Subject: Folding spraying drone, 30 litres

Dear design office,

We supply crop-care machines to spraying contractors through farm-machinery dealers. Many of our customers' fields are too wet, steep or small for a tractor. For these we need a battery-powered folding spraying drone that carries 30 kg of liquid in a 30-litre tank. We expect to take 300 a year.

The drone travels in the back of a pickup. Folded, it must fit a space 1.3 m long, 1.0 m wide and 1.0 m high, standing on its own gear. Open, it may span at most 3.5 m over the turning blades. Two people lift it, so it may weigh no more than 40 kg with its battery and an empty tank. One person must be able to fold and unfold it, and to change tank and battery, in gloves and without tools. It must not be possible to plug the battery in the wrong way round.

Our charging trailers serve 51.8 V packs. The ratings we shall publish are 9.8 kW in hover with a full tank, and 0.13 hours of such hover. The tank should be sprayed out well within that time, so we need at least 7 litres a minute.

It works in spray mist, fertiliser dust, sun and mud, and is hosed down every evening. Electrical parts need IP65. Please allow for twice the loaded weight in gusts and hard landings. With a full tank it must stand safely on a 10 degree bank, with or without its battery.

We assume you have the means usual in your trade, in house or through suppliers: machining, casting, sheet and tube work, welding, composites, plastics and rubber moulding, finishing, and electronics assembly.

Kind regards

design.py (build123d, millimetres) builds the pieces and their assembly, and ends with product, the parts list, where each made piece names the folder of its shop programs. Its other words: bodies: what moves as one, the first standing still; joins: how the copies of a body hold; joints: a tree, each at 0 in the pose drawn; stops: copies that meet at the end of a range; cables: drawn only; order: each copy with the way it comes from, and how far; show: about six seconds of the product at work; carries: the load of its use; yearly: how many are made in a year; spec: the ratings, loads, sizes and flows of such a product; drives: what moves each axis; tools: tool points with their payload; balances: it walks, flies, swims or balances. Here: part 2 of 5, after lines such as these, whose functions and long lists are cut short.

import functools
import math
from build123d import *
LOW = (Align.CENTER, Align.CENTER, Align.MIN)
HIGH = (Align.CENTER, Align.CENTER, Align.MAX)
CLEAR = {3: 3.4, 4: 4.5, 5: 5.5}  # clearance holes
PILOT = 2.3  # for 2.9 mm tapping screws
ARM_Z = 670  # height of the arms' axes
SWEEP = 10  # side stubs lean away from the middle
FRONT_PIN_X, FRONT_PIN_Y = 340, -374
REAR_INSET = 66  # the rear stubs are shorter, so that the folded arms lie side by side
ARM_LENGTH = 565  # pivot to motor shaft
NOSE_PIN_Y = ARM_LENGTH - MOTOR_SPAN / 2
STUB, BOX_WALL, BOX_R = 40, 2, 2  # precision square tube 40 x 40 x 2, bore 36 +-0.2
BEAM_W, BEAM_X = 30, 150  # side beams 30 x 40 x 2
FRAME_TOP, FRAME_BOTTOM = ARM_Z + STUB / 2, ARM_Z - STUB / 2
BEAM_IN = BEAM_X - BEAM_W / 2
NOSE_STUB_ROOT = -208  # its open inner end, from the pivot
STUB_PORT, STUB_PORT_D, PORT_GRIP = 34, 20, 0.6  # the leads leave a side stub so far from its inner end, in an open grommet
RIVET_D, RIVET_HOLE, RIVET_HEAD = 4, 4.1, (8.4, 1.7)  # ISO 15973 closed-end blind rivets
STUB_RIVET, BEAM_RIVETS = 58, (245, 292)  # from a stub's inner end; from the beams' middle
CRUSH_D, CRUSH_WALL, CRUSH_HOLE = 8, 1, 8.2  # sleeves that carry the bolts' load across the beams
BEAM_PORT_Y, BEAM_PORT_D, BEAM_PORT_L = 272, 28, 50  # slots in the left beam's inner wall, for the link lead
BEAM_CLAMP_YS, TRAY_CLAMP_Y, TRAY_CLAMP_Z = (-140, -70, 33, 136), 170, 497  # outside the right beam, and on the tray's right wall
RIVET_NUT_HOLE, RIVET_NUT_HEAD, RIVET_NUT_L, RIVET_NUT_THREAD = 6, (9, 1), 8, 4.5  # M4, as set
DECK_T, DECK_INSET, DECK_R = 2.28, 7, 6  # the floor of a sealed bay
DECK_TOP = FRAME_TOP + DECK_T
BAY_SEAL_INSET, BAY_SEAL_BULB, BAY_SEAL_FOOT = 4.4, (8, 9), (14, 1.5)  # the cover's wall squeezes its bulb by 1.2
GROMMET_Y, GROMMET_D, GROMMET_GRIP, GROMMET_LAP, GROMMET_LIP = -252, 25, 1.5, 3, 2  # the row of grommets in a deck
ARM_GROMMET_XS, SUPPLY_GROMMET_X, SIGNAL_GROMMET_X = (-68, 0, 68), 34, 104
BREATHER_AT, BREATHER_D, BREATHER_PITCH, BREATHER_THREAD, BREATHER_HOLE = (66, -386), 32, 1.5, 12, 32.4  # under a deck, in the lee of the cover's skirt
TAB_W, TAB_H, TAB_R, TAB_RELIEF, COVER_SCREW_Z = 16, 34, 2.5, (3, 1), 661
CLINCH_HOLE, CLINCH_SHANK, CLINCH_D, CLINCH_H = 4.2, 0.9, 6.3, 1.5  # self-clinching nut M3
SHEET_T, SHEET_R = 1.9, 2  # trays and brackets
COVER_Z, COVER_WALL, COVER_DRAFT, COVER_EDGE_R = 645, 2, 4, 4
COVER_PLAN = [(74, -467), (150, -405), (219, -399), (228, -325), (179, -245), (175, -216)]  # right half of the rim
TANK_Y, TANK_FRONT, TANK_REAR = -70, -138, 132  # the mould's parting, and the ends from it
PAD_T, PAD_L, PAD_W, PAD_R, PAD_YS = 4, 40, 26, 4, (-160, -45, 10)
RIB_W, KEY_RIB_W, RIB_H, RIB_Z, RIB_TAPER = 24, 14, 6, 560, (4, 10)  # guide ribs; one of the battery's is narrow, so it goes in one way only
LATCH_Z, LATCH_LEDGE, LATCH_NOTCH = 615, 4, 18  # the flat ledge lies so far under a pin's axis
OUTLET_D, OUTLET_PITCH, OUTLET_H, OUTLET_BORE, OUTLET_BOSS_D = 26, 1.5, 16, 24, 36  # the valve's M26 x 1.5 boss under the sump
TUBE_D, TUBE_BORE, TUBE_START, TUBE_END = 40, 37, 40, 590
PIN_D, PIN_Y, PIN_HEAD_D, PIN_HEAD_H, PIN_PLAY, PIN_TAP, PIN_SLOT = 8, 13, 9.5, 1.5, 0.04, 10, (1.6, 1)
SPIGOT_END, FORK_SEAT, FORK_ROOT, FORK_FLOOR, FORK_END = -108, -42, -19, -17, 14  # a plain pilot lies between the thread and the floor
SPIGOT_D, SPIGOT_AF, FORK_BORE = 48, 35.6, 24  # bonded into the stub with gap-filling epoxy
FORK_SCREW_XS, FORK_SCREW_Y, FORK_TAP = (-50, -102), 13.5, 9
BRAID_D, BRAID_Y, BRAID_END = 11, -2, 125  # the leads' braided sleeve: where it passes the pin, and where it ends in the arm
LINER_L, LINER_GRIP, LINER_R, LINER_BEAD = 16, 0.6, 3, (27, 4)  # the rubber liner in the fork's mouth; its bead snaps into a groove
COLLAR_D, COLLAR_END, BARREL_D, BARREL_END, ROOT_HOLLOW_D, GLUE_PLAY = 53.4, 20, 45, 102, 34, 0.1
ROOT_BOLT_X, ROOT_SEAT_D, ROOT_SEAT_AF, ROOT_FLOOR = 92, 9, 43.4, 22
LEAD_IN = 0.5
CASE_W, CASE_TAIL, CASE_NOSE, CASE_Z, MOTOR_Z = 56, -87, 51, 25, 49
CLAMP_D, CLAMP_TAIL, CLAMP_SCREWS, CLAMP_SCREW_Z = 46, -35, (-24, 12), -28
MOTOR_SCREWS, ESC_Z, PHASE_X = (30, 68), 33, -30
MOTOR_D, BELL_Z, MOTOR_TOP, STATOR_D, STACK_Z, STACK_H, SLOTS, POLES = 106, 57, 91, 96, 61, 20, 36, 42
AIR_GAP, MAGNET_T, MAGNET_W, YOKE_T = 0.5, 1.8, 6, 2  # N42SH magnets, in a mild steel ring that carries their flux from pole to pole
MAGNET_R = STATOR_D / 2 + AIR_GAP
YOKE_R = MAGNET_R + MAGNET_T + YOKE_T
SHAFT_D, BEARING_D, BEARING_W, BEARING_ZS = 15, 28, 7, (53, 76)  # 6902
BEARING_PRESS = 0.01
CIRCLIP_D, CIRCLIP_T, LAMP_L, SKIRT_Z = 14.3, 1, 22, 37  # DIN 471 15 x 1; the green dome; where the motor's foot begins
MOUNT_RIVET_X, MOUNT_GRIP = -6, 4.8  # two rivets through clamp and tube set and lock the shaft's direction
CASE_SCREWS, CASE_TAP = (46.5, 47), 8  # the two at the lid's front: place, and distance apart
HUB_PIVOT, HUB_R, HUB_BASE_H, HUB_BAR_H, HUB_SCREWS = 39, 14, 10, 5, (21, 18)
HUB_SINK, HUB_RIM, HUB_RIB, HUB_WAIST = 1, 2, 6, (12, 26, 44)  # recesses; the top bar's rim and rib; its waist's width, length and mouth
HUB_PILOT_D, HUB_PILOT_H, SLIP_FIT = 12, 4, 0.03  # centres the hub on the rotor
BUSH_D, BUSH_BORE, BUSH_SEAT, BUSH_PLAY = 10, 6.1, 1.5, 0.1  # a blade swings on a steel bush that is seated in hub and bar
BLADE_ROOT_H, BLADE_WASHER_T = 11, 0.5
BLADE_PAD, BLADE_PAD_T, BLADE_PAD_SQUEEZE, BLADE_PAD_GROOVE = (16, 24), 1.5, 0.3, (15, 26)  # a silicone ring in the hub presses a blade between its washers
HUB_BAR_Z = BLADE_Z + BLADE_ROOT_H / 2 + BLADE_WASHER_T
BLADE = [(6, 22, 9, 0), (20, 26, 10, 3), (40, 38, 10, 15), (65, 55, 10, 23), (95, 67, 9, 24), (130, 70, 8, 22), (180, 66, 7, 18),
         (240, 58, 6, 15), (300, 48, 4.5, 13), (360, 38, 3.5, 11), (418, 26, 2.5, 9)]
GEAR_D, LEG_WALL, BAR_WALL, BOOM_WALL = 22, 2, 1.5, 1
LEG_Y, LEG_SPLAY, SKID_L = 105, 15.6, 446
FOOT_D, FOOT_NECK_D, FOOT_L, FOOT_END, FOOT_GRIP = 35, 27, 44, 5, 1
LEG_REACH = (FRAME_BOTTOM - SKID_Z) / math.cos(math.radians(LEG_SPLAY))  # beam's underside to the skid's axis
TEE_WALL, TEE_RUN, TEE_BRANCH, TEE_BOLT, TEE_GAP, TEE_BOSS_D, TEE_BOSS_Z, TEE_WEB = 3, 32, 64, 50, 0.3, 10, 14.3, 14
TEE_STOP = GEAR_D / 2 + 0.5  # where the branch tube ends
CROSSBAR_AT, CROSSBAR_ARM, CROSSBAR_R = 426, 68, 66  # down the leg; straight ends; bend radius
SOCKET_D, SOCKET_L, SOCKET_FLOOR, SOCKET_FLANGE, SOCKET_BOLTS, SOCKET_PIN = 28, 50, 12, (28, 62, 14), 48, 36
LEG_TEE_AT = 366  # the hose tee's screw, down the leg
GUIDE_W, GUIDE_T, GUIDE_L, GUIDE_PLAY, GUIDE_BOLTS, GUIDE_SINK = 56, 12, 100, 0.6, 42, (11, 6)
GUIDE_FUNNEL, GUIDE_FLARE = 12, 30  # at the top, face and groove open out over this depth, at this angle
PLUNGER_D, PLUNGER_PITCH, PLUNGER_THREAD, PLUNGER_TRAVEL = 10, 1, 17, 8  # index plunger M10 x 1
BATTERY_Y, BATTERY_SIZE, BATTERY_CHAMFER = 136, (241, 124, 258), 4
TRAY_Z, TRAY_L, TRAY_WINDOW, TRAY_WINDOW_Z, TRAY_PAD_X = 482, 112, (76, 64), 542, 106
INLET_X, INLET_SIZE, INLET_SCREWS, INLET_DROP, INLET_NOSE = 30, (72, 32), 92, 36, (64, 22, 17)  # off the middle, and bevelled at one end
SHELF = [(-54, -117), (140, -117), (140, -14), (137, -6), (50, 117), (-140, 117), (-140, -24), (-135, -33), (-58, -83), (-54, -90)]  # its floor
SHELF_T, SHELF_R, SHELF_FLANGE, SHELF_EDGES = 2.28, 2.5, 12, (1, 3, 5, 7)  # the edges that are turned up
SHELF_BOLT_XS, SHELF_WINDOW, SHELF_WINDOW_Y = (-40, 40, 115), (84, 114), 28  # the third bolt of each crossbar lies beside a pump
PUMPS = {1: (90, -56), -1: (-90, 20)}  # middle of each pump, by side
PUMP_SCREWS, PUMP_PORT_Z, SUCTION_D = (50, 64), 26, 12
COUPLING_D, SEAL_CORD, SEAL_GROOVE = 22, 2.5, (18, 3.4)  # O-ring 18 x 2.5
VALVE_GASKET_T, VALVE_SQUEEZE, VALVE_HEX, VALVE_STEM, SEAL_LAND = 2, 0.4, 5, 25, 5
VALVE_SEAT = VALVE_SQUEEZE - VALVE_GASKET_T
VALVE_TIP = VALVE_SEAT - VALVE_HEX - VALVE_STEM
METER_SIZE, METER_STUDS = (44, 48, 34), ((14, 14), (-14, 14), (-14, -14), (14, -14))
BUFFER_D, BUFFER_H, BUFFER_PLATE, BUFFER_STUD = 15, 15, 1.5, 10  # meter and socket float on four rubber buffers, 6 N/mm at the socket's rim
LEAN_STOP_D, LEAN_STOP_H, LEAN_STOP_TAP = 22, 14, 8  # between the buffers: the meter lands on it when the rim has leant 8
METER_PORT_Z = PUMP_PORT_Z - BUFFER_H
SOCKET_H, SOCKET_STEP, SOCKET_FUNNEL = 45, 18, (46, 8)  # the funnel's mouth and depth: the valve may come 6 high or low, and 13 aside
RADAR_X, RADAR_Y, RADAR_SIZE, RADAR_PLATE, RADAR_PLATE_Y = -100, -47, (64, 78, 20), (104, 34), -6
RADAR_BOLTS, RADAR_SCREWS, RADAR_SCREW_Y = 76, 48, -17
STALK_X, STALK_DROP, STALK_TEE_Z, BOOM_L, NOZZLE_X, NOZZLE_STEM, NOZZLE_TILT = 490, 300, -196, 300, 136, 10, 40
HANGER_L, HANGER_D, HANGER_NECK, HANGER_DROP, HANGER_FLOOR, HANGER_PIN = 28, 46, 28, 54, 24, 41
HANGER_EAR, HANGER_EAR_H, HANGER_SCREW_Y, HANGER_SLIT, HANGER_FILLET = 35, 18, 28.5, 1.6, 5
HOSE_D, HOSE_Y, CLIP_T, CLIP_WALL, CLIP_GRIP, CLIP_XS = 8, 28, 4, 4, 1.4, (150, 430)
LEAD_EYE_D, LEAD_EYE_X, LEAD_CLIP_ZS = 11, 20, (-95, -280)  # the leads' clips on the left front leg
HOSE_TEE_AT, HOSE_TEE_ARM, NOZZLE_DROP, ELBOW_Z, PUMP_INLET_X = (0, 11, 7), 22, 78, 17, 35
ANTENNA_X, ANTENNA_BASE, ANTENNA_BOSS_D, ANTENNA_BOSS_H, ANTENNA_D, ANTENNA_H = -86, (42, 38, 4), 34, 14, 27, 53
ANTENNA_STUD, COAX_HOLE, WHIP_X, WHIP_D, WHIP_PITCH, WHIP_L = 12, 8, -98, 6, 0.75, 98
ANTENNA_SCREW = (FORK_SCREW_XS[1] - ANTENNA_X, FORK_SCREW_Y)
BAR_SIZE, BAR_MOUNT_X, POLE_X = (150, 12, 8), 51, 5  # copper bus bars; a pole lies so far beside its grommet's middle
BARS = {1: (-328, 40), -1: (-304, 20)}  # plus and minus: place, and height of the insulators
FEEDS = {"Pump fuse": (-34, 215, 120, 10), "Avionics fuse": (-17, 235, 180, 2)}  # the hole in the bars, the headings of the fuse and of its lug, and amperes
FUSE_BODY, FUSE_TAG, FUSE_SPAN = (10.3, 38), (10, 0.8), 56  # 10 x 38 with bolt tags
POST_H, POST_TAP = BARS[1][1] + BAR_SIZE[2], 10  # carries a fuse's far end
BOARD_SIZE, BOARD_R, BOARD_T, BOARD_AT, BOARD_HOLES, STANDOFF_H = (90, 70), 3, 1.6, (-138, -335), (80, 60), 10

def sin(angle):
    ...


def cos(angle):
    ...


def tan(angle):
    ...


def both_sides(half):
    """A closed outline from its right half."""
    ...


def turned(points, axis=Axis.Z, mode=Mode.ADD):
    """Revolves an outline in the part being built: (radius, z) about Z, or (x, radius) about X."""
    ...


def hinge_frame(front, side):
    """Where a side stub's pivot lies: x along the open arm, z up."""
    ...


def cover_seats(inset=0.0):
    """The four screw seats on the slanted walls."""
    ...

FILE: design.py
def make_fork_liner():
    """Grips the braided sleeve in the middle of the fork's mouth, clear of the tongue's plates; z = 0 is the middle of its bead."""
    throat, outside, bead, half = BRAID_D / 2, (FORK_BORE + LINER_GRIP) / 2, (LINER_BEAD[0] + LINER_GRIP) / 2, LINER_BEAD[1] / 2
    with BuildPart() as liner:
        side = [(bead, half - 1), (outside, half), (outside, LINER_L / 2 - 1), (outside - 1, LINER_L / 2), (throat, LINER_L / 2)]
        turned([*side, *((r, -z) for r, z in reversed(side))])
        fillet(liner.edges().filter_by(GeomType.CIRCLE).group_by(SortBy.RADIUS)[0], LINER_R)
    return liner.part


def make_arm_tube():
    with BuildPart() as tube:
        turned([(TUBE_START, TUBE_BORE / 2), (TUBE_START, TUBE_D / 2), (TUBE_END, TUBE_D / 2), (TUBE_END, TUBE_BORE / 2)], Axis.X)
        with Locations((ROOT_BOLT_X, 0)):
            Cylinder(CLEAR[4] / 2, 2 * TUBE_D, mode=Mode.SUBTRACT)
        with Locations((ARM_LENGTH + MOUNT_RIVET_X, 0)), Locations(Rot(0, 0, 0), Rot(90, 0, 0)):  # drilled in the same jig: one pair for side arms, one for nose and tail
            Cylinder(RIVET_HOLE / 2, 2 * TUBE_D, mode=Mode.SUBTRACT)
    return tube.part


# ======== Propulsion sets, bought

def make_controller_case():
    """The finned case of the speed controller, on a slit clamp for a 40 mm tube."""
    length, middle, top = CASE_NOSE - CASE_TAIL, (CASE_NOSE + CASE_TAIL) / 2, MOTOR_Z - 4
    tube_end = TUBE_END - ARM_LENGTH
    with BuildPart() as case:
        with Locations((middle, 0, CASE_Z)):
            Box(length, CASE_W, top - CASE_Z, align=LOW)
        fillet(case.edges().filter_by(Axis.Z), 5)
        with BuildSketch(Plane.YZ):  # cooling fins
            with Locations((0, (top + CASE_Z) / 2)), GridLocations(CASE_W, 4, 2, 4):
                Rectangle(5, 2)
        extrude(amount=length, both=True, mode=Mode.SUBTRACT)
        with BuildSketch(Plane.XZ):  # hood over the capacitors
            Polygon((CASE_TAIL + 2, top), (CASE_TAIL + 10, top + 18), (-MOTOR_D / 2 - 4, top + 20), (-MOTOR_D / 2 - 4, top), align=None)
        extrude(amount=19, both=True)
        turned([(0, top), (CASE_W / 2 + 1, top), (CASE_W / 2 + 1, SKIRT_Z), (MOTOR_D / 2 - 11, SKIRT_Z), (MOTOR_D / 2 - 6, MOTOR_Z), (0, MOTOR_Z)])
        with BuildSketch(Plane.YZ.offset(CLAMP_TAIL)):
            Circle(CLAMP_D / 2)
            Rectangle(30, CASE_Z, align=(Align.CENTER, Align.MIN))
        extrude(amount=CASE_NOSE - CLAMP_TAIL)
        with Locations((sum(CLAMP_SCREWS) / 2, 0, CLAMP_SCREW_Z + 2)):
            Box(54, 14, 14)
        with Locations(Location((MOUNT_RIVET_X, 0, 0), (90, 0, 0))):  # flat seats for the rivets
            Cylinder(RIVET_HEAD[0] / 2 + 1, TUBE_BORE + 2 * MOUNT_GRIP)
            Cylinder(RIVET_HOLE / 2, 2 * CLAMP_D, mode=Mode.SUBTRACT)
        turned([(CLAMP_TAIL, 0), (CLAMP_TAIL, TUBE_D / 2), (tube_end, TUBE_D / 2), (tube_end, TUBE_BORE / 2), (CASE_NOSE, TUBE_BORE / 2), (CASE_NOSE, 0)], Axis.X, Mode.SUBTRACT)
        with Locations((CLAMP_TAIL, 0, 0)):
            Box(tube_end - CLAMP_TAIL, 1.6, CLAMP_D, align=(Align.MIN, Align.CENTER, Align.MAX), mode=Mode.SUBTRACT)
        with Locations((middle, 0, CASE_Z + 2)):  # room for the board
            Box(length - 8, CASE_W - 10, top - CASE_Z - 4, align=LOW, mode=Mode.SUBTRACT)
        with Locations((CASE_SCREWS[0], 0, top)), GridLocations(0, CASE_SCREWS[1], 1, 2):
            Cylinder(3, CASE_TAP + 1, align=HIGH)
            Cylinder(1.5, CASE_TAP, align=HIGH, mode=Mode.SUBTRACT)
        with Locations((tube_end + 11, 0, 10)):  # way of the leads
            Box(22, 20, 18, align=LOW, mode=Mode.SUBTRACT)
        with Locations((PHASE_X, 0, top)):
            Cylinder(5, 10, mode=Mode.SUBTRACT)
        with Locations((0, 0, MOTOR_Z)), GridLocations(*MOTOR_SCREWS, 2, 2):
            Cylinder(CLEAR[4] / 2, MOTOR_Z - top, align=HIGH, mode=Mode.SUBTRACT)
        with Locations((0, 0, top)), GridLocations(*MOTOR_SCREWS, 2, 2):
            Cylinder(4, top - SKIRT_Z, align=HIGH, mode=Mode.SUBTRACT)
        with Locations(*[Location((x, 0, CLAMP_SCREW_Z), (90, 0, 0)) for x in CLAMP_SCREWS]):
            Cylinder(CLEAR[4] / 2, 8, align=LOW, mode=Mode.SUBTRACT)
            Cylinder(2, 8, align=HIGH, mode=Mode.SUBTRACT)
    return case.part


def make_controller_board():
    """The three-phase bridge: twelve switches above, two capacitors at the tail."""
    with BuildPart() as board:
        with Locations(((CASE_NOSE + CASE_TAIL) / 2, 0, ESC_Z)):
            Box(CASE_NOSE - CASE_TAIL - 8, CASE_W - 10, 1.6, align=LOW)
        with Locations((5, 0, ESC_Z + 1.6)), GridLocations(13, 24, 6, 2):
            Box(10, 12, 2.3, align=LOW)
        with Locations((CASE_TAIL + 24, 0, ESC_Z + 5.4)), GridLocations(0, 20, 1, 2):
            Cylinder(4, 30, rotation=(0, 90, 0))
    return board.part


def make_arm_lamp():
    with BuildPart() as lamp:
        with BuildSketch(Plane.XZ):
            with BuildLine():
                crown = TangentArc((CASE_NOSE + LAMP_L, 0), (CASE_NOSE + LAMP_L - 10, CLAMP_D / 2 - 2), tangent=(0, 1))
                Polyline(crown @ 0, (CASE_NOSE, 0), (CASE_NOSE, CLAMP_D / 2), crown @ 1)
            make_face()
        revolve(axis=Axis.X)
        with BuildSketch(Plane.YZ.offset(CASE_NOSE + 2)):
            with PolarLocations(CLAMP_D / 2 + 2, 8):
                Circle(5)
        extrude(amount=LAMP_L, mode=Mode.SUBTRACT)
    return lamp.part


def stator_teeth(mode=Mode.ADD):
    with BuildSketch(Plane.XY.offset(STACK_Z)) as teeth:
        Circle(STATOR_D / 2)
        Circle(STATOR_D / 2 - 1.5, mode=Mode.SUBTRACT)
        with PolarLocations(STATOR_D / 2 - 1, SLOTS, 180 / SLOTS):
            Rectangle(4, 2, mode=Mode.SUBTRACT)
        with PolarLocations(STATOR_D / 2 - 7.5, SLOTS):
            Rectangle(13, 3.2)
        Circle(STATOR_D / 2 - 13)
        Circle(STATOR_D / 2 - 17, mode=Mode.SUBTRACT)
    return extrude(teeth.sketch, amount=STACK_H, mode=mode)


def make_motor_stator():
    seat, low, high = (BEARING_D - BEARING_PRESS) / 2, BEARING_ZS[0] + BEARING_W, BEARING_ZS[1]
    web = STACK_Z + STACK_H / 2
    with BuildPart() as stator:
        turned([(seat, MOTOR_Z), (MOTOR_D / 2 - 6, MOTOR_Z), (MOTOR_D / 2 - 2, BELL_Z - 3), (MOTOR_D / 2 - 2, BELL_Z - 1), (seat + 4, BELL_Z - 1), (seat + 4, web - 2),
                (STATOR_D / 2 - 17, web - 2), (STATOR_D / 2 - 17, web + 2), (seat + 4, web + 2), (seat + 4, high + BEARING_W), (seat, high + BEARING_W), (seat, high),
                (seat - 1.5, high), (seat - 1.5, low), (seat, low)])
        stator_teeth()
        with Locations((0, 0, MOTOR_Z)):
            with GridLocations(*MOTOR_SCREWS, 2, 2):
                Cylinder(2, BELL_Z - MOTOR_Z, align=LOW, mode=Mode.SUBTRACT)
            with Locations((PHASE_X, 0)):
                Cylinder(5, BELL_Z - MOTOR_Z, align=LOW, mode=Mode.SUBTRACT)
    return stator.part


def make_motor_winding():
    with BuildPart() as winding:
        with Locations((0, 0, STACK_Z + STACK_H / 2)), PolarLocations(STATOR_D / 2 - 7, SLOTS):
            Box(10, 5.8, STACK_H + 6)
            Box(10, 3.2, STACK_H, mode=Mode.SUBTRACT)
        turned([(STATOR_D / 2 - 10, BELL_Z), (STATOR_D / 2 - 6, BELL_Z), (STATOR_D / 2 - 6, STACK_Z - 2), (STATOR_D / 2 - 10, STACK_Z - 2)])  # links between the coils
        with Locations((PHASE_X - 3, 0, BELL_Z)):  # ends of the three phases
            Box(14, 10, 1, align=LOW)
    return winding.part


def make_motor_rotor():
    shaft, rim, low, high = (SHAFT_D + BEARING_PRESS) / 2, MOTOR_D / 2, BEARING_ZS[0], BEARING_ZS[1] + BEARING_W
    pilot, shoulder = (HUB_PILOT_D - SLIP_FIT) / 2, rim - 2.5  # the steel ring lies against the shoulder
    with BuildPart() as rotor:
        turned([(0, low - 3), (shaft - LEAD_IN, low - 3), (shaft, low - 2.5), (shaft, low - CIRCLIP_T - 0.1), (CIRCLIP_D / 2, low - CIRCLIP_T - 0.1), (CIRCLIP_D / 2, low), (shaft, low),
                (shaft, high), (shaft + 2, high), (shaft + 2, high + 1), (20, high + 1), (24, MOTOR_TOP - 3),
                (shoulder, MOTOR_TOP - 3), (shoulder, STACK_Z + STACK_H), (YOKE_R, STACK_Z + STACK_H), (YOKE_R, BELL_Z),
                (rim, BELL_Z), (rim, MOTOR_TOP - 7), (rim - 1, MOTOR_TOP - 6.5), (rim - 1, MOTOR_TOP - 1), (rim - 2, MOTOR_TOP),
                (pilot, MOTOR_TOP), (pilot, MOTOR_TOP + HUB_PILOT_H - LEAD_IN), (pilot - LEAD_IN, MOTOR_TOP + HUB_PILOT_H), (0, MOTOR_TOP + HUB_PILOT_H)])
        with Locations((0, 0, MOTOR_TOP - 4.5)), PolarLocations(rim - 1, 18):  # outlets of the cooling fan
            Box(4, 12, 2.4, mode=Mode.SUBTRACT)
        with Locations((0, 0, MOTOR_TOP)), GridLocations(*HUB_SCREWS, 2, 2):
            Cylinder(2, 8, align=HIGH, mode=Mode.SUBTRACT)
    return rotor.part


def make_circlip():
    inner = CIRCLIP_D / 2
    with BuildPart() as ring:
        with BuildSketch():
            with Locations((0, 0.4)):
                Circle(inner + 1.8)
            with Locations((0, -inner - 1)):
                RectangleRounded(10, 4.6, 1)
                with GridLocations(6.6, 0, 2, 1):
                    Circle(0.85, mode=Mode.SUBTRACT)
            Circle(inner, mode=Mode.SUBTRACT)
            Rectangle(3.3, CIRCLIP_D, align=(Align.CENTER, Align.MAX), mode=Mode.SUBTRACT)
        extrude(amount=CIRCLIP_T)
    return ring.part


def make_motor_magnets():
    with BuildPart() as magnets:
        with BuildSketch(Plane.XY.offset(STACK_Z)):
            Circle(YOKE_R)
            Circle(YOKE_R - YOKE_T, mode=Mode.SUBTRACT)
            with PolarLocations(MAGNET_R, POLES):
                Rectangle(MAGNET_T + YOKE_T / 2, MAGNET_W, align=(Align.MIN, Align.CENTER))
        extrude(amount=STACK_H)
    return magnets.part


def make_propeller_hub():
    with BuildPart() as hub:
        with BuildSketch(Plane.XY.offset(MOTOR_TOP)):
            SlotCenterToCenter(2 * HUB_PIVOT, 2 * HUB_R, rotation=90)
            Circle(20)
            Circle(HUB_PILOT_D / 2, mode=Mode.SUBTRACT)
        extrude(amount=HUB_BASE_H)
        with Locations((0, 0, MOTOR_TOP + HUB_BASE_H)):
            with GridLocations(*HUB_SCREWS, 2, 2):
                CounterBoreHole(CLEAR[4] / 2, 4, HUB_SINK)
            with GridLocations(0, 2 * HUB_PIVOT, 1, 2):
                CounterBoreHole(3, (BUSH_D + SLIP_FIT) / 2, BUSH_SEAT)
            with GridLocations(0, 39, 1, 2):  # posts: the blades swing as far as these
                Box(22, 8, HUB_BAR_Z - MOTOR_TOP - HUB_BASE_H, align=LOW)
        with BuildSketch(Plane.XY.offset(MOTOR_TOP + HUB_BASE_H)):  # grooves for the pads
            with GridLocations(0, 2 * HUB_PIVOT, 1, 2):
                Circle(BLADE_PAD_GROOVE[1] / 2)
                Circle(BLADE_PAD_GROOVE[0] / 2, mode=Mode.SUBTRACT)
        extrude(amount=BLADE_PAD_SQUEEZE - BLADE_PAD_T, mode=Mode.SUBTRACT)
    return hub.part


def make_propeller_bar():
    width, length, mouth = HUB_WAIST
    with BuildSketch() as outline:
        SlotCenterToCenter(2 * HUB_PIVOT, 2 * HUB_R, rotation=90)
        with PolarLocations(0, 2):
            Polygon((width / 2, -length / 2), (HUB_R, -mouth / 2), (HUB_R, mouth / 2), (width / 2, length / 2), align=None, mode=Mode.SUBTRACT)
    with BuildPart() as bar:
        with BuildSketch(Plane.XY.offset(HUB_BAR_Z)):
            add(outline.sketch)
        extrude(amount=HUB_BAR_H)
        with BuildSketch(Plane.XY.offset(HUB_BAR_Z + HUB_BAR_H)):  # a recess leaves the rim, and a rib between the screws
            add(outline.sketch)
            offset(amount=-HUB_RIM)
            SlotOverall(2 * (HUB_PIVOT - HUB_RIB), HUB_RIB, rotation=90, mode=Mode.SUBTRACT)
        extrude(amount=-HUB_SINK, mode=Mode.SUBTRACT)
        with Locations(Location((0, 0, HUB_BAR_Z), (180, 0, 0))), GridLocations(0, 2 * HUB_PIVOT, 1, 2):
            CounterBoreHole(BUSH_BORE / 2, (BUSH_D + SLIP_FIT) / 2, BUSH_SEAT)
    return bar.part


def make_blade_bush():
    """The blade's screw clamps it between hub and bar; its length sets the pad's squeeze."""
    with BuildPart() as bush:
        add(make_ring(BUSH_BORE, BUSH_D, BLADE_ROOT_H + 2 * (BLADE_WASHER_T + BUSH_SEAT)))
        chamfer(bush.edges().filter_by(GeomType.CIRCLE).group_by(SortBy.RADIUS)[-1], 0.3)
    return bush.part


def make_blade_ccw():
    """One blade of a 36 x 19 folding propeller, along x from its pivot; the leading edge is at +y."""
    with BuildPart() as blade:
        for station, chord, thick, angle in BLADE:
            camber = 0.03 * chord * min(angle / 10, 1)
            shape = [(0.5, 0.08), (0.25, 0.28), (0, 0.45), (-0.22, 0.5), (-0.42, 0.33)]  # from the trailing edge: place and half thickness
            upper = [(-u * chord, camber * (1 - 4 * u * u) + h * thick) for u, h in shape]
            lower = [(-u * chord, camber * (1 - 4 * u * u) - h * thick) for u, h in shape]
            with BuildSketch(Plane.YZ.offset(station).rotated((angle, 0, 0))):
                with BuildLine():
                    Spline(*upper, (chord / 2, 0), *reversed(lower))
                    Line(lower[0], upper[0])
                make_face()
        loft()
        Cylinder(HUB_R, BLADE_ROOT_H)
        Cylinder((BUSH_D + BUSH_PLAY) / 2, 2 * BLADE_ROOT_H, mode=Mode.SUBTRACT)
    return blade.part


def make_blade_cw():
    with BuildPart() as blade:
        add(make_blade_ccw())
        mirror(about=Plane.XZ, mode=Mode.REPLACE)
    return blade.part


# ======== Centre frame

# Each side stub is mitred onto the side of the nose or tail stub, and each beam onto two side stubs
STUB_ROOT = (STUB / 2 - FRONT_PIN_X + PIN_Y * sin(SWEEP)) / cos(SWEEP)  # from the front pivot
BEAM_END = -FRONT_PIN_Y - (STUB / 2 - PIN_Y) / cos(SWEEP) - (FRONT_PIN_X - BEAM_X) * tan(SWEEP)
STUB_ROOTS = {"front": STUB_ROOT, "rear": STUB_ROOT + REAR_INSET, "nose": NOSE_STUB_ROOT}


def box_tube(width, start, end, mitres):
    """A length of square or flat tube along x, in the part being built; a positive mitre lies further along x at +y."""
    with BuildSketch(Plane.YZ.offset(start - STUB)) as section:
        RectangleRounded(width, STUB, BOX_R)
        Rectangle(width - 2 * BOX_WALL, STUB - 2 * BOX_WALL, mode=Mode.SUBTRACT)
    extrude(section.sketch, amount=end - start + 2 * STUB)
    for x, mitre, keep in zip((start, end), mitres, (Keep.TOP, Keep.BOTTOM)):
        split(bisect_by=Plane((x, 0, 0), z_dir=(cos(mitre), -sin(mitre), 0)), keep=keep)


def pairs(xs, y):
    return [(x, side * y) for x in xs for side in (1, -1)]


def make_stub(kind):
    """A side stub lies with +y toward the middle. Its holes run through both walls, so it serves left and right, and drains."""
    root = STUB_ROOTS[kind]
    with BuildPart() as stub:
        box_tube(STUB, root, FORK_SEAT, (0 if kind == "nose" else -SWEEP, 0))
        with Locations((root + STUB_RIVET, 0)):
            Cylinder(RIVET_HOLE / 2, 2 * STUB, mode=Mode.SUBTRACT)
        with Locations(Rot(90 * (kind == "nose"), 0, 0)), Locations(*pairs(FORK_SCREW_XS, FORK_SCREW_Y)):
            Cylinder(CLEAR[4] / 2, 2 * STUB, mode=Mode.SUBTRACT)
        if kind != "nose":
            with Locations(Location((root + STUB_PORT, 0, 0), (-90, 0, 0))):
                Cylinder(STUB_PORT_D / 2, STUB, align=LOW, mode=Mode.SUBTRACT)
        if kind == "front":
            for x, size in ((ANTENNA_X, COAX_HOLE), (WHIP_X, WHIP_D)):
                with Locations((x, 0)):
                    Cylinder(size / 2, 2 * STUB, mode=Mode.SUBTRACT)
    return stub.part


def make_front_stub():
    return make_stub("front")


def make_rear_stub():
    return make_stub("rear")


def make_nose_stub():
    return make_stub("nose")


LEG_BOLT_YS = [end * LEG_Y + side * SOCKET_BOLTS / 2 for end in (-1, 1) for side in (-1, 1)]
RIVET_YS = [end * y for end in (-1, 1) for y in BEAM_RIVETS]
GUIDE_BOLT_YS = [y + side * GUIDE_BOLTS / 2 for y in (TANK_Y, BATTERY_Y) for side in (-1, 1)]


def side_beam():
    """x runs rearward and +y inward. The crush sleeves drop in through the top and the outer wall."""
    with BuildPart() as beam:
        box_tube(BEAM_W, -BEAM_END, BEAM_END, (SWEEP, -SWEEP))
        with Locations(*[(x, 0) for x in RIVET_YS]):
            Cylinder(RIVET_HOLE / 2, STUB, align=LOW, mode=Mode.SUBTRACT)
        with Locations(*[(x, 0) for x in LEG_BOLT_YS], *[Location((x, 0, 0), (90, 0, 0)) for x in GUIDE_BOLT_YS]):
            Cylinder(CLEAR[5] / 2, 2 * STUB, mode=Mode.SUBTRACT)
            Cylinder(CRUSH_HOLE / 2, STUB, align=LOW, mode=Mode.SUBTRACT)
    return beam.part


def make_right_beam():
    with BuildPart() as beam:
        add(side_beam())
        with Locations(*[Location((x, 0, 0), (90, 0, 0)) for x in BEAM_CLAMP_YS]):
            Cylinder(RIVET_NUT_HOLE / 2, BEAM_W, align=LOW, mode=Mode.SUBTRACT)
    return beam.part


def make_left_beam():
    with BuildPart() as beam:
        add(side_beam())
        mirror(about=Plane.XZ, mode=Mode.REPLACE)
        with BuildSketch(Plane.XZ):
            with GridLocations(2 * BEAM_PORT_Y, 0, 2, 1):
                SlotOverall(BEAM_PORT_L, BEAM_PORT_D)
        extrude(amount=BEAM_W, mode=Mode.SUBTRACT)
    return beam.part


def make_long_crush_sleeve():
    return make_ring(CRUSH_D - 2 * CRUSH_WALL, CRUSH_D, STUB - BOX_WALL)


def make_short_crush_sleeve():
    return make_ring(CRUSH_D - 2 * CRUSH_WALL, CRUSH_D, BEAM_W - BOX_WALL)


NOSE_FRAME = Location((0, NOSE_PIN_Y, ARM_Z), (0, 0, -90))


def deck_rivets():
    stubs = [hinge_frame(True, side) * Pos(STUB_ROOT + STUB_RIVET, 0) for side in (1, -1)] + [NOSE_FRAME * Pos(NOSE_STUB_ROOT + STUB_RIVET, 0)]
    return [(at.position.X, at.position.Y) for at in stubs] + [(side * BEAM_X, -y) for side in (1, -1) for y in BEAM_RIVETS]


def bar_studs(pole):
    return [(side * BAR_MOUNT_X - pole * POLE_X, BARS[pole][0]) for side in (1, -1)]


def fuse_frame(fuse):
    """On the front plus bar, at a fuse's first hole; x runs along the fuse."""
    x, heading, *_ = FEEDS[fuse]
    return Location((x - POLE_X, BARS[1][0], DECK_TOP + POST_H), (0, 0, heading))


POSTS = {fuse: tuple((fuse_frame(fuse) * Pos(FUSE_SPAN, 0)).position)[:2] for fuse in FEEDS}


def cover_outline(inset, radius):
    """The cover's rim, so far inside it, with round corners."""
    with BuildSketch() as outline:
        Polygon(*both_sides(COVER_PLAN), align=None)
        offset(amount=-inset, kind=Kind.INTERSECTION)
        fillet(outline.vertices(), radius)
    return outline.sketch


def deck_sketch():
    with BuildSketch() as deck:
        add(cover_outline(DECK_INSET, DECK_R))
        with Locations(*[Plane(root.origin - Vector(0, 0, DECK_T), root.x_dir).location * Pos(-TAB_RELIEF[1], 0) for root in tab_roots()]):
            Rectangle(TAB_W, TAB_W + 2 * TAB_RELIEF[0], align=(Align.MIN, Align.CENTER), mode=Mode.SUBTRACT)
        with Locations(*deck_rivets()):
            Circle(RIVET_HOLE / 2, mode=Mode.SUBTRACT)
        with Locations(*[(x, GROMMET_Y) for x in (*ARM_GROMMET_XS, SUPPLY_GROMMET_X, SIGNAL_GROMMET_X, -SIGNAL_GROMMET_X)]):
            Circle(GROMMET_D / 2, mode=Mode.SUBTRACT)
        with Locations(BOARD_AT), GridLocations(*BOARD_HOLES, 2, 2):
            Circle(CLINCH_HOLE / 2, mode=Mode.SUBTRACT)
        with Locations(*bar_studs(1), *bar_studs(-1)):
            Circle(2, mode=Mode.SUBTRACT)
        with Locations(*POSTS.values()):
            Circle(2.5, mode=Mode.SUBTRACT)
        with Locations(BREATHER_AT):
            Circle(BREATHER_HOLE / 2, mode=Mode.SUBTRACT)
    return deck.sketch


def flange(root, thick, radius, angle, foot, leg, width):
    """Adds a bent flange. root lies on the bend's outside where it starts: x points outward, y the way it bends."""
    with BuildSketch(root) as section:
        with BuildLine():
            outer = CenterArc((0, thick + radius), thick + radius, -90, angle)
            inner = CenterArc((0, thick + radius), radius, -90, angle)
            way = Vector(cos(angle), sin(angle)) * leg
            Polyline(outer @ 1, outer @ 1 + way, inner @ 1 + way, inner @ 1)
            Polyline(outer @ 0, *([(-foot, 0), (-foot, thick)] if foot else []), inner @ 0)
        make_face()
    extrude(section.sketch, amount=width / 2, both=True)


def tab_roots():
    """Where a deck's four tabs start to bend down to the cover's screw seats."""
    roots = []
    for seat in cover_seats(COVER_WALL + DECK_T + TAB_R):
        outward = Vector(seat.z_dir.X, seat.z_dir.Y).normalized()
        centre = seat.origin - outward * (FRAME_TOP - TAB_R - seat.origin.Z) * tan(COVER_DRAFT)
        roots.append(Plane((centre.X, centre.Y, DECK_T), outward, Vector(0, 0, 1).cross(outward)))
    return roots


def make_upper_deck():
    with BuildPart() as deck:
        extrude(deck_sketch(), amount=DECK_T)
        for root in tab_roots():
            flange(root, DECK_T, TAB_R, 90 - COVER_DRAFT, 2 * TAB_RELIEF[1], TAB_H, TAB_W)
        with Locations(*[Pos(0, 0, -FRAME_TOP) * Location(seat) for seat in cover_seats(COVER_WALL)]):
            Cylinder(CLINCH_HOLE / 2, 3 * DECK_T, mode=Mode.SUBTRACT)
    return deck.part


def make_bay_seal():
    with BuildPart() as seal:
        for width, height in (BAY_SEAL_BULB, BAY_SEAL_FOOT):
            with BuildSketch():
                add(cover_outline(BAY_SEAL_INSET, 3))
                add(cover_outline(BAY_SEAL_INSET + width, 3), mode=Mode.SUBTRACT)
            extrude(amount=height)
        chamfer(seal.faces().sort_by(Axis.Z)[-1].edges(), 2)
    return seal.part


def make_guide(rib=RIB_W):
    """A grooved slide for the ribs of tank and battery. Its back is at x = 0, its top at z = 0."""
    groove, floor, flare = rib + GUIDE_PLAY, GUIDE_T - RIB_H, GUIDE_FUNNEL * tan(GUIDE_FLARE)
    with BuildPart() as guide:
        with BuildSketch(Plane.YZ):
            RectangleRounded(GUIDE_W, GUIDE_L, 4, align=(Align.CENTER, Align.MAX))
        extrude(amount=GUIDE_T)
        with BuildSketch(Plane.YZ.offset(floor)):
            Polygon(*both_sides([(groove / 2, -GUIDE_L), (groove / 2, -GUIDE_FUNNEL), (groove / 2 + flare, 0)]), align=None)
        extrude(amount=RIB_H, mode=Mode.SUBTRACT)
        split(bisect_by=Plane((GUIDE_T, 0, -GUIDE_FUNNEL), z_dir=(cos(GUIDE_FLARE), 0, sin(GUIDE_FLARE))), keep=Keep.BOTTOM)
        with Locations(Plane.YZ.offset(GUIDE_T)):
            with Locations((0, ARM_Z - FRAME_TOP)), GridLocations(GUIDE_BOLTS, 0, 2, 1):
                CounterBoreHole(CLEAR[5] / 2, GUIDE_SINK[0] / 2, GUIDE_SINK[1])
            with Locations((0, LATCH_Z - FRAME_TOP)):
                Hole(PLUNGER_D / 2)
    return guide.part


def make_key_guide():
    return make_guide(KEY_RIB_W)


def make_battery_tray():
    half, rise = BEAM_IN - SHEET_T - SHEET_R, FRAME_TOP - TRAY_Z - SHEET_T - SHEET_R
    with BuildPart() as tray:
        with BuildSketch():
            Rectangle(2 * half, TRAY_L)
            with Locations((INLET_X, 0)):
                RectangleRounded(*INLET_SIZE, 3, mode=Mode.SUBTRACT)
                with GridLocations(INLET_SCREWS, 0, 2, 1):
                    Circle(CLEAR[4] / 2, mode=Mode.SUBTRACT)
        extrude(amount=SHEET_T)
        for side in (1, -1):
            flange(Plane((side * half, 0, 0), (side, 0, 0), (0, -side, 0)), SHEET_T, SHEET_R, 90, 1, rise, TRAY_L)
        with BuildSketch(Plane.YZ):
            with Locations((0, TRAY_WINDOW_Z - TRAY_Z)):
                RectangleRounded(*TRAY_WINDOW, 10)
            with Locations((0, LATCH_Z - TRAY_Z)):
                Circle(PLUNGER_D / 2 + 0.5)
            with Locations((0, ARM_Z - TRAY_Z)), GridLocations(GUIDE_BOLTS, 0, 2, 1):
                Circle(CLEAR[5] / 2)
        extrude(amount=BEAM_X, both=True, mode=Mode.SUBTRACT)
        with Locations(Location((0, TRAY_CLAMP_Y - BATTERY_Y, TRAY_CLAMP_Z - TRAY_Z), (0, 90, 0))):
            Cylinder(RIVET_NUT_HOLE / 2, BEAM_X, align=LOW, mode=Mode.SUBTRACT)
    return tray.part


def make_seat_pad():
    with BuildPart() as pad:
        with BuildSketch():
            RectangleRounded(PAD_W, PAD_L, PAD_R)
        extrude(amount=PAD_T)
    return pad.part

def make_antenna_base():
    with BuildPart() as base:
        with BuildSketch():
            RectangleRounded(*ANTENNA_BASE[:2], 3)
            with Locations(*pairs([ANTENNA_SCREW[0]], ANTENNA_SCREW[1])):
                Circle(CLEAR[4] / 2, mode=Mode.SUBTRACT)
        extrude(amount=ANTENNA_BASE[2])
        Cylinder(ANTENNA_BOSS_D / 2, ANTENNA_BOSS_H, align=LOW)
        chamfer(base.faces().sort_by(Axis.Z)[-1].edges(), 1)
        Cylinder(ANTENNA_STUD / 2, ANTENNA_BOSS_H, align=LOW, mode=Mode.SUBTRACT)
    return base.part


def make_distribution_board():
    with BuildPart() as board:
        with BuildSketch():
            RectangleRounded(*BOARD_SIZE, BOARD_R)
            with GridLocations(*BOARD_HOLES, 2, 2):
                Circle(1.6, mode=Mode.SUBTRACT)
        extrude(amount=BOARD_T)
    return board.part


BAR_LUG_XS = sorted([*ARM_GROMMET_XS, SUPPLY_GROMMET_X, *(x for x, *_ in FEEDS.values())])


def make_bus_bar():
    """Tinned copper, with an M5 hole for each lug and fuse."""
    with BuildPart() as bar:
        Box(*BAR_SIZE, align=LOW)
        with Locations(*[(x, 0, BAR_SIZE[2]) for x in BAR_LUG_XS]):
            Hole(2.5)
        with Locations((0, 0, BAR_SIZE[2])), GridLocations(2 * BAR_MOUNT_X, 0, 2, 1):
            Hole(CLEAR[4] / 2)
    return bar.part


# ======== Landing gear and spray booms

def round_tube(wall, start, end, holes):
    """A length of the gear's tube along z, with cross holes: (z, diameter, the axis they run along)."""
    with BuildPart() as tube:
        with BuildSketch(Plane.XY.offset(start)):
            Circle(GEAR_D / 2)
            Circle(GEAR_D / 2 - wall, mode=Mode.SUBTRACT)
        extrude(amount=end - start)
        for z, size, axis in holes:
            with Locations((0, 0, z)):
                Cylinder(size / 2, 2 * GEAR_D, rotation=(0, 90, 0) if axis == "X" else (90, 0, 0), mode=Mode.SUBTRACT)
    return tube.part


LEG = (LEG_WALL, TEE_STOP - LEG_REACH, -SOCKET_FLOOR,
       [(-SOCKET_PIN, CLEAR[4], "X"), (-LEG_TEE_AT, PILOT, "Y"), (-CROSSBAR_AT, CLEAR[4], "Y"), (TEE_BOLT - LEG_REACH, CLEAR[4], "X")])
SKID = (LEG_WALL, -SKID_L / 2, SKID_L / 2, [(-LEG_Y, CLEAR[4], "X"), (LEG_Y, CLEAR[4], "X")])
STALK = (BOOM_WALL, TEE_STOP - STALK_DROP, -HANGER_FLOOR, [(-HANGER_PIN, CLEAR[4], "X"), (STALK_TEE_Z, PILOT, "Y"), (TEE_BOLT - STALK_DROP, CLEAR[4], "Y")])
BOOM = (BOOM_WALL, -BOOM_L / 2, BOOM_L / 2, [(-NOZZLE_X, NOZZLE_STEM + 0.2, "X"), (0, CLEAR[4], "Y"), (NOZZLE_X, NOZZLE_STEM + 0.2, "X")])


def make_leg():
    return round_tube(*LEG)


def make_skid():
    return round_tube(*SKID)


def make_nozzle_stalk():
    return round_tube(*STALK)


def make_nozzle_boom():
    return round_tube(*BOOM)


CROSSBAR_TURN = BEAM_X + CROSSBAR_AT * sin(LEG_SPLAY) - (TEE_STOP + CROSSBAR_ARM) * cos(LEG_SPLAY) - CROSSBAR_R * sin(LEG_SPLAY)  # where its bends start
CROSSBAR_Z = FRAME_BOTTOM - CROSSBAR_AT * cos(LEG_SPLAY) - (TEE_STOP + CROSSBAR_ARM) * sin(LEG_SPLAY) - CROSSBAR_R * (1 - cos(LEG_SPLAY))
CROSSBAR_HOLES = (RADAR_X - RADAR_BOLTS / 2, RADAR_X + RADAR_BOLTS / 2, *SHELF_BOLT_XS)
SHELF_Z = CROSSBAR_Z + GEAR_D / 2 + SHELF_T  # the shelf's top


def crossbar_point(side, along):
    """A point on the crossbar's rising end, so far past its bend."""
    return (side * (CROSSBAR_TURN + CROSSBAR_R * sin(LEG_SPLAY) + along * cos(LEG_SPLAY)), 0, CROSSBAR_R * (1 - cos(LEG_SPLAY)) + along * sin(LEG_SPLAY))


def make_crossbar():
    """Its ends rise to meet the legs square."""
    with BuildPart() as bar:
        with BuildLine():
            Line((-CROSSBAR_TURN, 0, 0), (CROSSBAR_TURN, 0, 0))
            for side in (1, -1):
                TangentArc((side * CROSSBAR_TURN, 0, 0), crossbar_point(side, 0), tangent=(side, 0, 0))
                Line(crossbar_point(side, 0), crossbar_point(side, CROSSBAR_ARM))
        with BuildSketch(Plane(crossbar_point(-1, CROSSBAR_ARM), z_dir=(cos(LEG_SPLAY), 0, -sin(LEG_SPLAY)))):
            Circle(GEAR_D / 2)
            Circle(GEAR_D / 2 - BAR_WALL, mode=Mode.SUBTRACT)
        sweep()
        with Locations(*[(x, 0) for x in CROSSBAR_HOLES]):
            Cylinder(CLEAR[4] / 2, 2 * GEAR_D, mode=Mode.SUBTRACT)
        with Locations(*[crossbar_point(side, CROSSBAR_ARM + TEE_STOP - TEE_BOLT) for side in (1, -1)]):
            Cylinder(CLEAR[4] / 2, 2 * GEAR_D, rotation=(90, 0, 0), mode=Mode.SUBTRACT)
    return bar.part


def make_leg_socket():
    """z runs up the leg; the flange's top is slanted to lie under the beam."""
    width, length, depth = SOCKET_FLANGE
    with BuildPart() as socket:
        with BuildSketch(Plane.XY.offset(-depth)):
            RectangleRounded(width, length, 8)
        extrude(amount=2 * depth)
        Cylinder(SOCKET_D / 2, SOCKET_L, align=HIGH)
        beam = Plane.XY.rotated((0, LEG_SPLAY, 0))
        split(bisect_by=beam, keep=Keep.BOTTOM)
        with Locations(beam), GridLocations(0, SOCKET_BOLTS, 1, 2):
            Cylinder(2.5, 4 * depth, mode=Mode.SUBTRACT)
        seat = (GEAR_D + GLUE_PLAY) / 2
        turned([(0, -SOCKET_FLOOR), (seat, -SOCKET_FLOOR), (seat, LEAD_IN - SOCKET_L), (seat + LEAD_IN, -SOCKET_L), (0, -SOCKET_L)], mode=Mode.SUBTRACT)
        with Locations((0, 0, -SOCKET_PIN)):
            Cylinder(CLEAR[4] / 2, 2 * SOCKET_D, rotation=(0, 90, 0), mode=Mode.SUBTRACT)
    return socket.part


def tee_tubes(radius, run, branch, mode=Mode.ADD):
    Cylinder(radius, 2 * run, rotation=(0, 90, 0), mode=mode)
    Cylinder(radius, branch, rotation=(-90, 0, 0), align=LOW, mode=mode)


def make_tee_half():
    """Half a clamp: the through tube lies along x, the branch along y. Two bolts draw a pair shut."""
    outer = GEAR_D / 2 + TEE_WALL
    with BuildPart() as half:
        tee_tubes(outer, TEE_RUN, TEE_BRANCH)
        with BuildSketch():  # webs in the crotches
            Polygon(*both_sides([(outer + TEE_WEB, outer - 1), (outer - 1, outer + TEE_WEB)]), align=None)
        extrude(amount=TEE_WALL + TEE_GAP)
        with BuildSketch():
            with Locations((0, 0), (0, TEE_BOLT)):
                Circle(TEE_BOSS_D / 2 + 0.5)
        extrude(amount=TEE_BOSS_Z, taper=2)
        tee_tubes(GEAR_D / 2, TEE_RUN + 1, TEE_BRANCH + 1, Mode.SUBTRACT)
        with BuildSketch(Plane.XY.offset(TEE_GAP)):  # draft on the ends
            with Locations((0, -2 * outer)):
                Rectangle(2 * TEE_RUN, TEE_BRANCH + 2 * outer, align=(Align.CENTER, Align.MIN))
        extrude(amount=2 * outer, taper=1, mode=Mode.INTERSECT)
        with Locations((0, 0), (0, TEE_BOLT)):
            Cylinder(CLEAR[4] / 2, 4 * outer, mode=Mode.SUBTRACT)
    return half.part


def make_skid_foot():
    """A rubber cap; z = 0 is the skid's end."""
    bore = (GEAR_D - FOOT_GRIP) / 2
    with BuildPart() as foot:
        turned([(0, 0), (bore, 0), (bore, FOOT_END - FOOT_L + 1), (bore + 1, FOOT_END - FOOT_L), (FOOT_NECK_D / 2, FOOT_END - FOOT_L), (FOOT_NECK_D / 2 + 1, -16),
                (FOOT_D / 2, -6), (FOOT_D / 2, 1), (FOOT_D / 2 - 4, FOOT_END), (0, FOOT_END)])
    return foot.part


def hanger_sketch():
    with BuildSketch() as outline:
        Circle(HANGER_D / 2)
        Rectangle(HANGER_NECK, HANGER_DROP, align=(Align.CENTER, Align.MAX))
        Rectangle(HANGER_EAR, HANGER_EAR_H, align=(Align.MIN, Align.CENTER))
        fillet([v for v in outline.vertices() if abs(math.hypot(v.X, v.Y) - HANGER_D / 2) < 0.01 and abs(v.Y) > 1], HANGER_FILLET)
    return outline.sketch


def make_stalk_hanger():
    """A slit clamp on the arm's tube, with the stalk's socket below."""
    with BuildPart() as hanger:
        with BuildSketch(Plane.YZ):
            add(hanger_sketch())
            Circle(TUBE_D / 2, mode=Mode.SUBTRACT)
            Rectangle(HANGER_EAR, HANGER_SLIT, align=(Align.MIN, Align.CENTER), mode=Mode.SUBTRACT)
            with Locations((0, -HANGER_PIN)):
                Circle(CLEAR[4] / 2, mode=Mode.SUBTRACT)
        extrude(amount=HANGER_L / 2, both=True)
        seat = (GEAR_D + GLUE_PLAY) / 2
        turned([(0, -HANGER_FLOOR), (seat, -HANGER_FLOOR), (seat, LEAD_IN - HANGER_DROP), (seat + LEAD_IN, -HANGER_DROP), (0, -HANGER_DROP)], mode=Mode.SUBTRACT)
        with Locations((0, HANGER_SCREW_Y)):
            Cylinder(CLEAR[4] / 2, HANGER_EAR_H / 2, align=HIGH, mode=Mode.SUBTRACT)
            Cylinder(2, HANGER_EAR_H / 2, align=LOW, mode=Mode.SUBTRACT)
    return hanger.part


def make_clip(tube, eye, eye_x):
    """A rubber ring that is stretched over a tube, with an eye beside it."""
    with BuildPart() as clip:
        with BuildSketch() as outline:
            Circle(tube / 2 + CLIP_WALL)
            with Locations((eye_x, 0)):
                Circle(eye / 2 + CLIP_WALL)
            fillet([v for v in outline.vertices() if abs(v.Y) > 1], CLIP_WALL)
            Circle((tube - CLIP_GRIP) / 2, mode=Mode.SUBTRACT)
            with Locations((eye_x, 0)):
                Circle(eye / 2, mode=Mode.SUBTRACT)
        extrude(amount=CLIP_T)
    return clip.part


def make_hose_clip():
    return make_clip(TUBE_D, HOSE_D, HOSE_Y)


def make_lead_clip():
    return make_clip(GEAR_D, LEAD_EYE_D, LEAD_EYE_X)


def shelf_holes():
    pumps = [(x + u * PUMP_SCREWS[0] / 2, y + v * PUMP_SCREWS[1] / 2) for x, y in PUMPS.values() for u in (1, -1) for v in (1, -1)]
    return pumps, [(x, TANK_Y + y) for x, y in METER_STUDS], [(0, TANK_Y)], [(side * x, -side * LEG_Y) for side in (1, -1) for x in SHELF_BOLT_XS]


def shelf_sketch():
    with BuildSketch() as floor:
        Polygon(*SHELF, align=None)
        fillet(floor.vertices().sort_by_distance(SHELF[0])[0], DECK_R)
        with Locations((0, SHELF_WINDOW_Y)):
            RectangleRounded(*SHELF_WINDOW, 2 * DECK_R, mode=Mode.SUBTRACT)
        with Locations(*(at for group in shelf_holes() for at in group)):
            Circle(CLEAR[4] / 2, mode=Mode.SUBTRACT)
    return floor.sketch


def shelf_flanges():
    """Where each flange starts to bend up (x points outward), and its width."""
    edges = [(Vector(SHELF[k]), Vector(SHELF[k + 1])) for k in SHELF_EDGES]
    return [(Plane((a + b) / 2, (b - a).cross(Vector(0, 0, 1)), a - b), (b - a).length) for a, b in edges]


def make_pump_shelf():
    """With the pumps on, its first mode lies near 130 Hz; the rotors turn at 30 to 48 Hz, and 73 at most."""
    with BuildPart() as shelf:
        extrude(shelf_sketch(), amount=SHELF_T)
        for root, width in shelf_flanges():
            flange(root, SHELF_T, SHELF_R, 90, 0, SHELF_FLANGE, width)
    return shelf.part


def make_radar_plate():
    with BuildPart() as plate:
        with BuildSketch():
            with Locations((0, RADAR_PLATE_Y)):
                RectangleRounded(*RADAR_PLATE, 3)
            with GridLocations(RADAR_BOLTS, 0, 2, 1):
                Circle(CLEAR[4] / 2, mode=Mode.SUBTRACT)
            with Locations((0, RADAR_SCREW_Y)), GridLocations(RADAR_SCREWS, 0, 2, 1):
                Circle(CLEAR[3] / 2, mode=Mode.SUBTRACT)
        extrude(amount=SHEET_T)
    return plate.part


# ======== Bought units

def barb(place, size, hose, length=14):
    """Adds a hollow hose barb along z of place, with the union nut that clamps its hose."""
    with Locations(place):
        Cylinder(size / 2, length, align=LOW)
        with Locations((0, 0, length - 8)):
            Cylinder(hose / 2 + 2.5, 10, align=LOW)
        with Locations((0, 0, length)):
            Cylinder(hose / 2, 2, align=LOW, mode=Mode.SUBTRACT)
        Cylinder(size / 2 - 1.2, length, align=LOW, mode=Mode.SUBTRACT)


def make_pump():
    """A brushless diaphragm pump, 123 x 76 x 52: motor toward -x, head toward +x."""
    with BuildPart() as pump:
        with BuildSketch():
            RectangleRounded(PUMP_SCREWS[0] + 12, PUMP_SCREWS[1] + 12, 6)
            with GridLocations(*PUMP_SCREWS, 2, 2):
                Circle(2, mode=Mode.SUBTRACT)
        extrude(amount=6)
        turned_at = Plane.YZ.shift_origin((0, 0, PUMP_PORT_Z))
        with BuildSketch(turned_at.offset(-61)):
            Circle(23)
            with PolarLocations(23, 20):
                Circle(1.5, mode=Mode.SUBTRACT)
        extrude(amount=66)
        with BuildSketch(turned_at.offset(5)):
            RectangleRounded(50, 50, 12)
        extrude(amount=43)
        with Locations(turned_at.offset(48)), GridLocations(34, 34, 2, 2):
            Cylinder(3, 2, align=LOW)
        barb(Location((PUMP_INLET_X, 25, PUMP_PORT_Z), (-90, 0, 0)), 10.5, SUCTION_D)
        barb(Location((48, 0, PUMP_PORT_Z), (0, 90, 0)), 6.5, HOSE_D)
    return pump.part


def make_flow_meter():
    """Its inlet is the thread on top; each of its two channels ends in a barb."""
    with BuildPart() as meter:
        Box(*METER_SIZE, align=LOW)
        fillet(meter.edges().filter_by(Axis.Z), 6)
        with Locations((0, 0, METER_SIZE[2])):
            Cylinder(10, 12, align=HIGH, mode=Mode.SUBTRACT)
        with Locations(*METER_STUDS):
            Cylinder(2, BUFFER_STUD + 2, align=LOW, mode=Mode.SUBTRACT)
        barb(Location((0, METER_SIZE[1] / 2, METER_PORT_Z), (-90, 0, 0)), 10.5, SUCTION_D)
        barb(Location((-METER_SIZE[0] / 2, 0, METER_PORT_Z), (0, -90, 0)), 10.5, SUCTION_D)
        with Locations((0, 0, METER_PORT_Z - 6)):  # the chamber, and a channel to each barb
            Cylinder(7, METER_SIZE[2], align=LOW, mode=Mode.SUBTRACT)
        with Locations((0, 0, METER_PORT_Z)), Locations(Rot(-90, 0, 0), Rot(0, -90, 0)):
            Cylinder(4.05, METER_SIZE[1], align=LOW, mode=Mode.SUBTRACT)
    return meter.part


def make_buffer_plate():
    """One of a rubber buffer's two steel ends; it bears on z = 0."""
    with BuildPart() as plate:
        turned([(0, -BUFFER_STUD), (1.5, -BUFFER_STUD), (2, LEAD_IN - BUFFER_STUD), (2, 0), (BUFFER_D / 2 - 0.3, 0), (BUFFER_D / 2 - 0.3, BUFFER_PLATE), (0, BUFFER_PLATE)])
    return plate.part


def make_buffer_rubber():
    with BuildPart() as rubber:
        with Locations((0, 0, BUFFER_PLATE)):
            Cylinder(BUFFER_D / 2, BUFFER_H - 2 * BUFFER_PLATE, align=LOW)
    return rubber.part


def make_lean_stop():
    with BuildPart() as stop:
        Cylinder(LEAN_STOP_D / 2, LEAN_STOP_H, align=LOW)
        Cylinder(2, LEAN_STOP_TAP, align=LOW, mode=Mode.SUBTRACT)
    return stop.part


def make_tank_socket():
    """The coupling's half on the frame, with its funnel and the suction filter."""
    bore, mouth, depth = COUPLING_D / 2 + 0.1, SOCKET_FUNNEL[0] / 2, SOCKET_FUNNEL[1]
    with BuildPart() as socket:
        turned([(7, -10), (10, -10), (10, 0), (21, 0), (21, SOCKET_STEP + 2), (16, SOCKET_STEP + 6), (16, SOCKET_H - depth - 3), (mouth + 2, SOCKET_H - 3), (mouth + 2, SOCKET_H),
                (mouth, SOCKET_H), (bore, SOCKET_H - depth), (bore, SOCKET_STEP), (7, SOCKET_STEP)])
        with Locations(Location((0, -21, 9), (90, 0, 0))):
            Cylinder(8, 2)
            with Locations((0, 0, 1)):
                Cylinder(5, 16, align=HIGH, mode=Mode.SUBTRACT)
    return socket.part


def make_level_sensor():
    with BuildPart() as sensor:
        turned([(0, -8), (5, -8), (5, 0), (7.5, 0), (7.5, 24), (4, 30), (0, 30)])
    return sensor.part


def make_outlet_boss():
    """A threaded fitting, spin-welded under the sump; z = 0 is its lower end."""
    bore, body = OUTLET_D / 2, OUTLET_BOSS_D / 2
    with BuildPart() as boss:
        turned([(bore, 0), (body, 0), (body, OUTLET_H - 4), (body + 4, OUTLET_H - 4), (body + 4, OUTLET_H), (bore, OUTLET_H)])
    return boss.part


def make_tank_valve():
    """The coupling's half that screws into the tank's boss; z = 0 is the boss's end."""
    stem, groove, seal = COUPLING_D / 2, SEAL_GROOVE[0] / 2, VALVE_TIP + SEAL_LAND
    with BuildPart() as valve:
        turned([(0, OUTLET_H - 4), (OUTLET_D / 2, OUTLET_H - 4), (OUTLET_D / 2, VALVE_SEAT), (stem, VALVE_SEAT), (stem, seal + SEAL_GROOVE[1] / 2), (groove, seal + SEAL_GROOVE[1] / 2),
                (groove, seal - SEAL_GROOVE[1] / 2), (stem, seal - SEAL_GROOVE[1] / 2), (stem, VALVE_TIP + 1), (stem - 1, VALVE_TIP), (0, VALVE_TIP)])
        with BuildSketch(Plane.XY.offset(VALVE_SEAT)):
            RegularPolygon(OUTLET_BOSS_D / 2, 6, major_radius=False)
        extrude(amount=-VALVE_HEX)
        Cylinder(6, 4 * VALVE_STEM, mode=Mode.SUBTRACT)
    return valve.part


def make_hose_tee():
    """A push-in tee for 8 mm hose, with a screw lug at the origin. The run lies along x."""
    with BuildPart() as tee:
        with Locations(HOSE_TEE_AT):
            Box(13.6, 13.6, 13.6)
        with Locations(*TEE_MOUTHS):
            with Locations((0, 0, -4)):
                Cylinder(6.4, HOSE_TEE_ARM - 10, align=HIGH)
            Cylinder(HOSE_D / 2, HOSE_TEE_ARM - 7, align=HIGH, mode=Mode.SUBTRACT)
        with Locations(HOSE_TEE_AT):
            Cylinder(3, 2 * HOSE_TEE_ARM, rotation=(0, 90, 0), mode=Mode.SUBTRACT)
            Cylinder(2.6, HOSE_TEE_ARM, rotation=(-90, 0, 0), align=LOW, mode=Mode.SUBTRACT)
        with BuildSketch():
            with Locations((0, 1)):
                SlotCenterToCenter(2, 9, rotation=90)
            Circle(1.6, mode=Mode.SUBTRACT)
        extrude(amount=4)
    return tee.part


def make_tee_collet():
    """The release ring at each mouth of a tee; z = 0 is the mouth."""
    with BuildPart() as collet:
        turned([(HOSE_D / 2, 0), (6.6, 0), (6.6, -2.5), (5.4, -2.5), (5.4, -4), (HOSE_D / 2, -4)])
    return collet.part


TEE_MOUTHS = [Location(HOSE_TEE_AT, turn) * Pos(0, 0, HOSE_TEE_ARM) for turn in ((0, 90, 0), (0, -90, 0), (-90, 0, 0))]  # run, run, branch
NOZZLE_HEAD = Location((0, 0, -NOZZLE_DROP), (180 + NOZZLE_TILT, 0, 0))  # z points along the jet
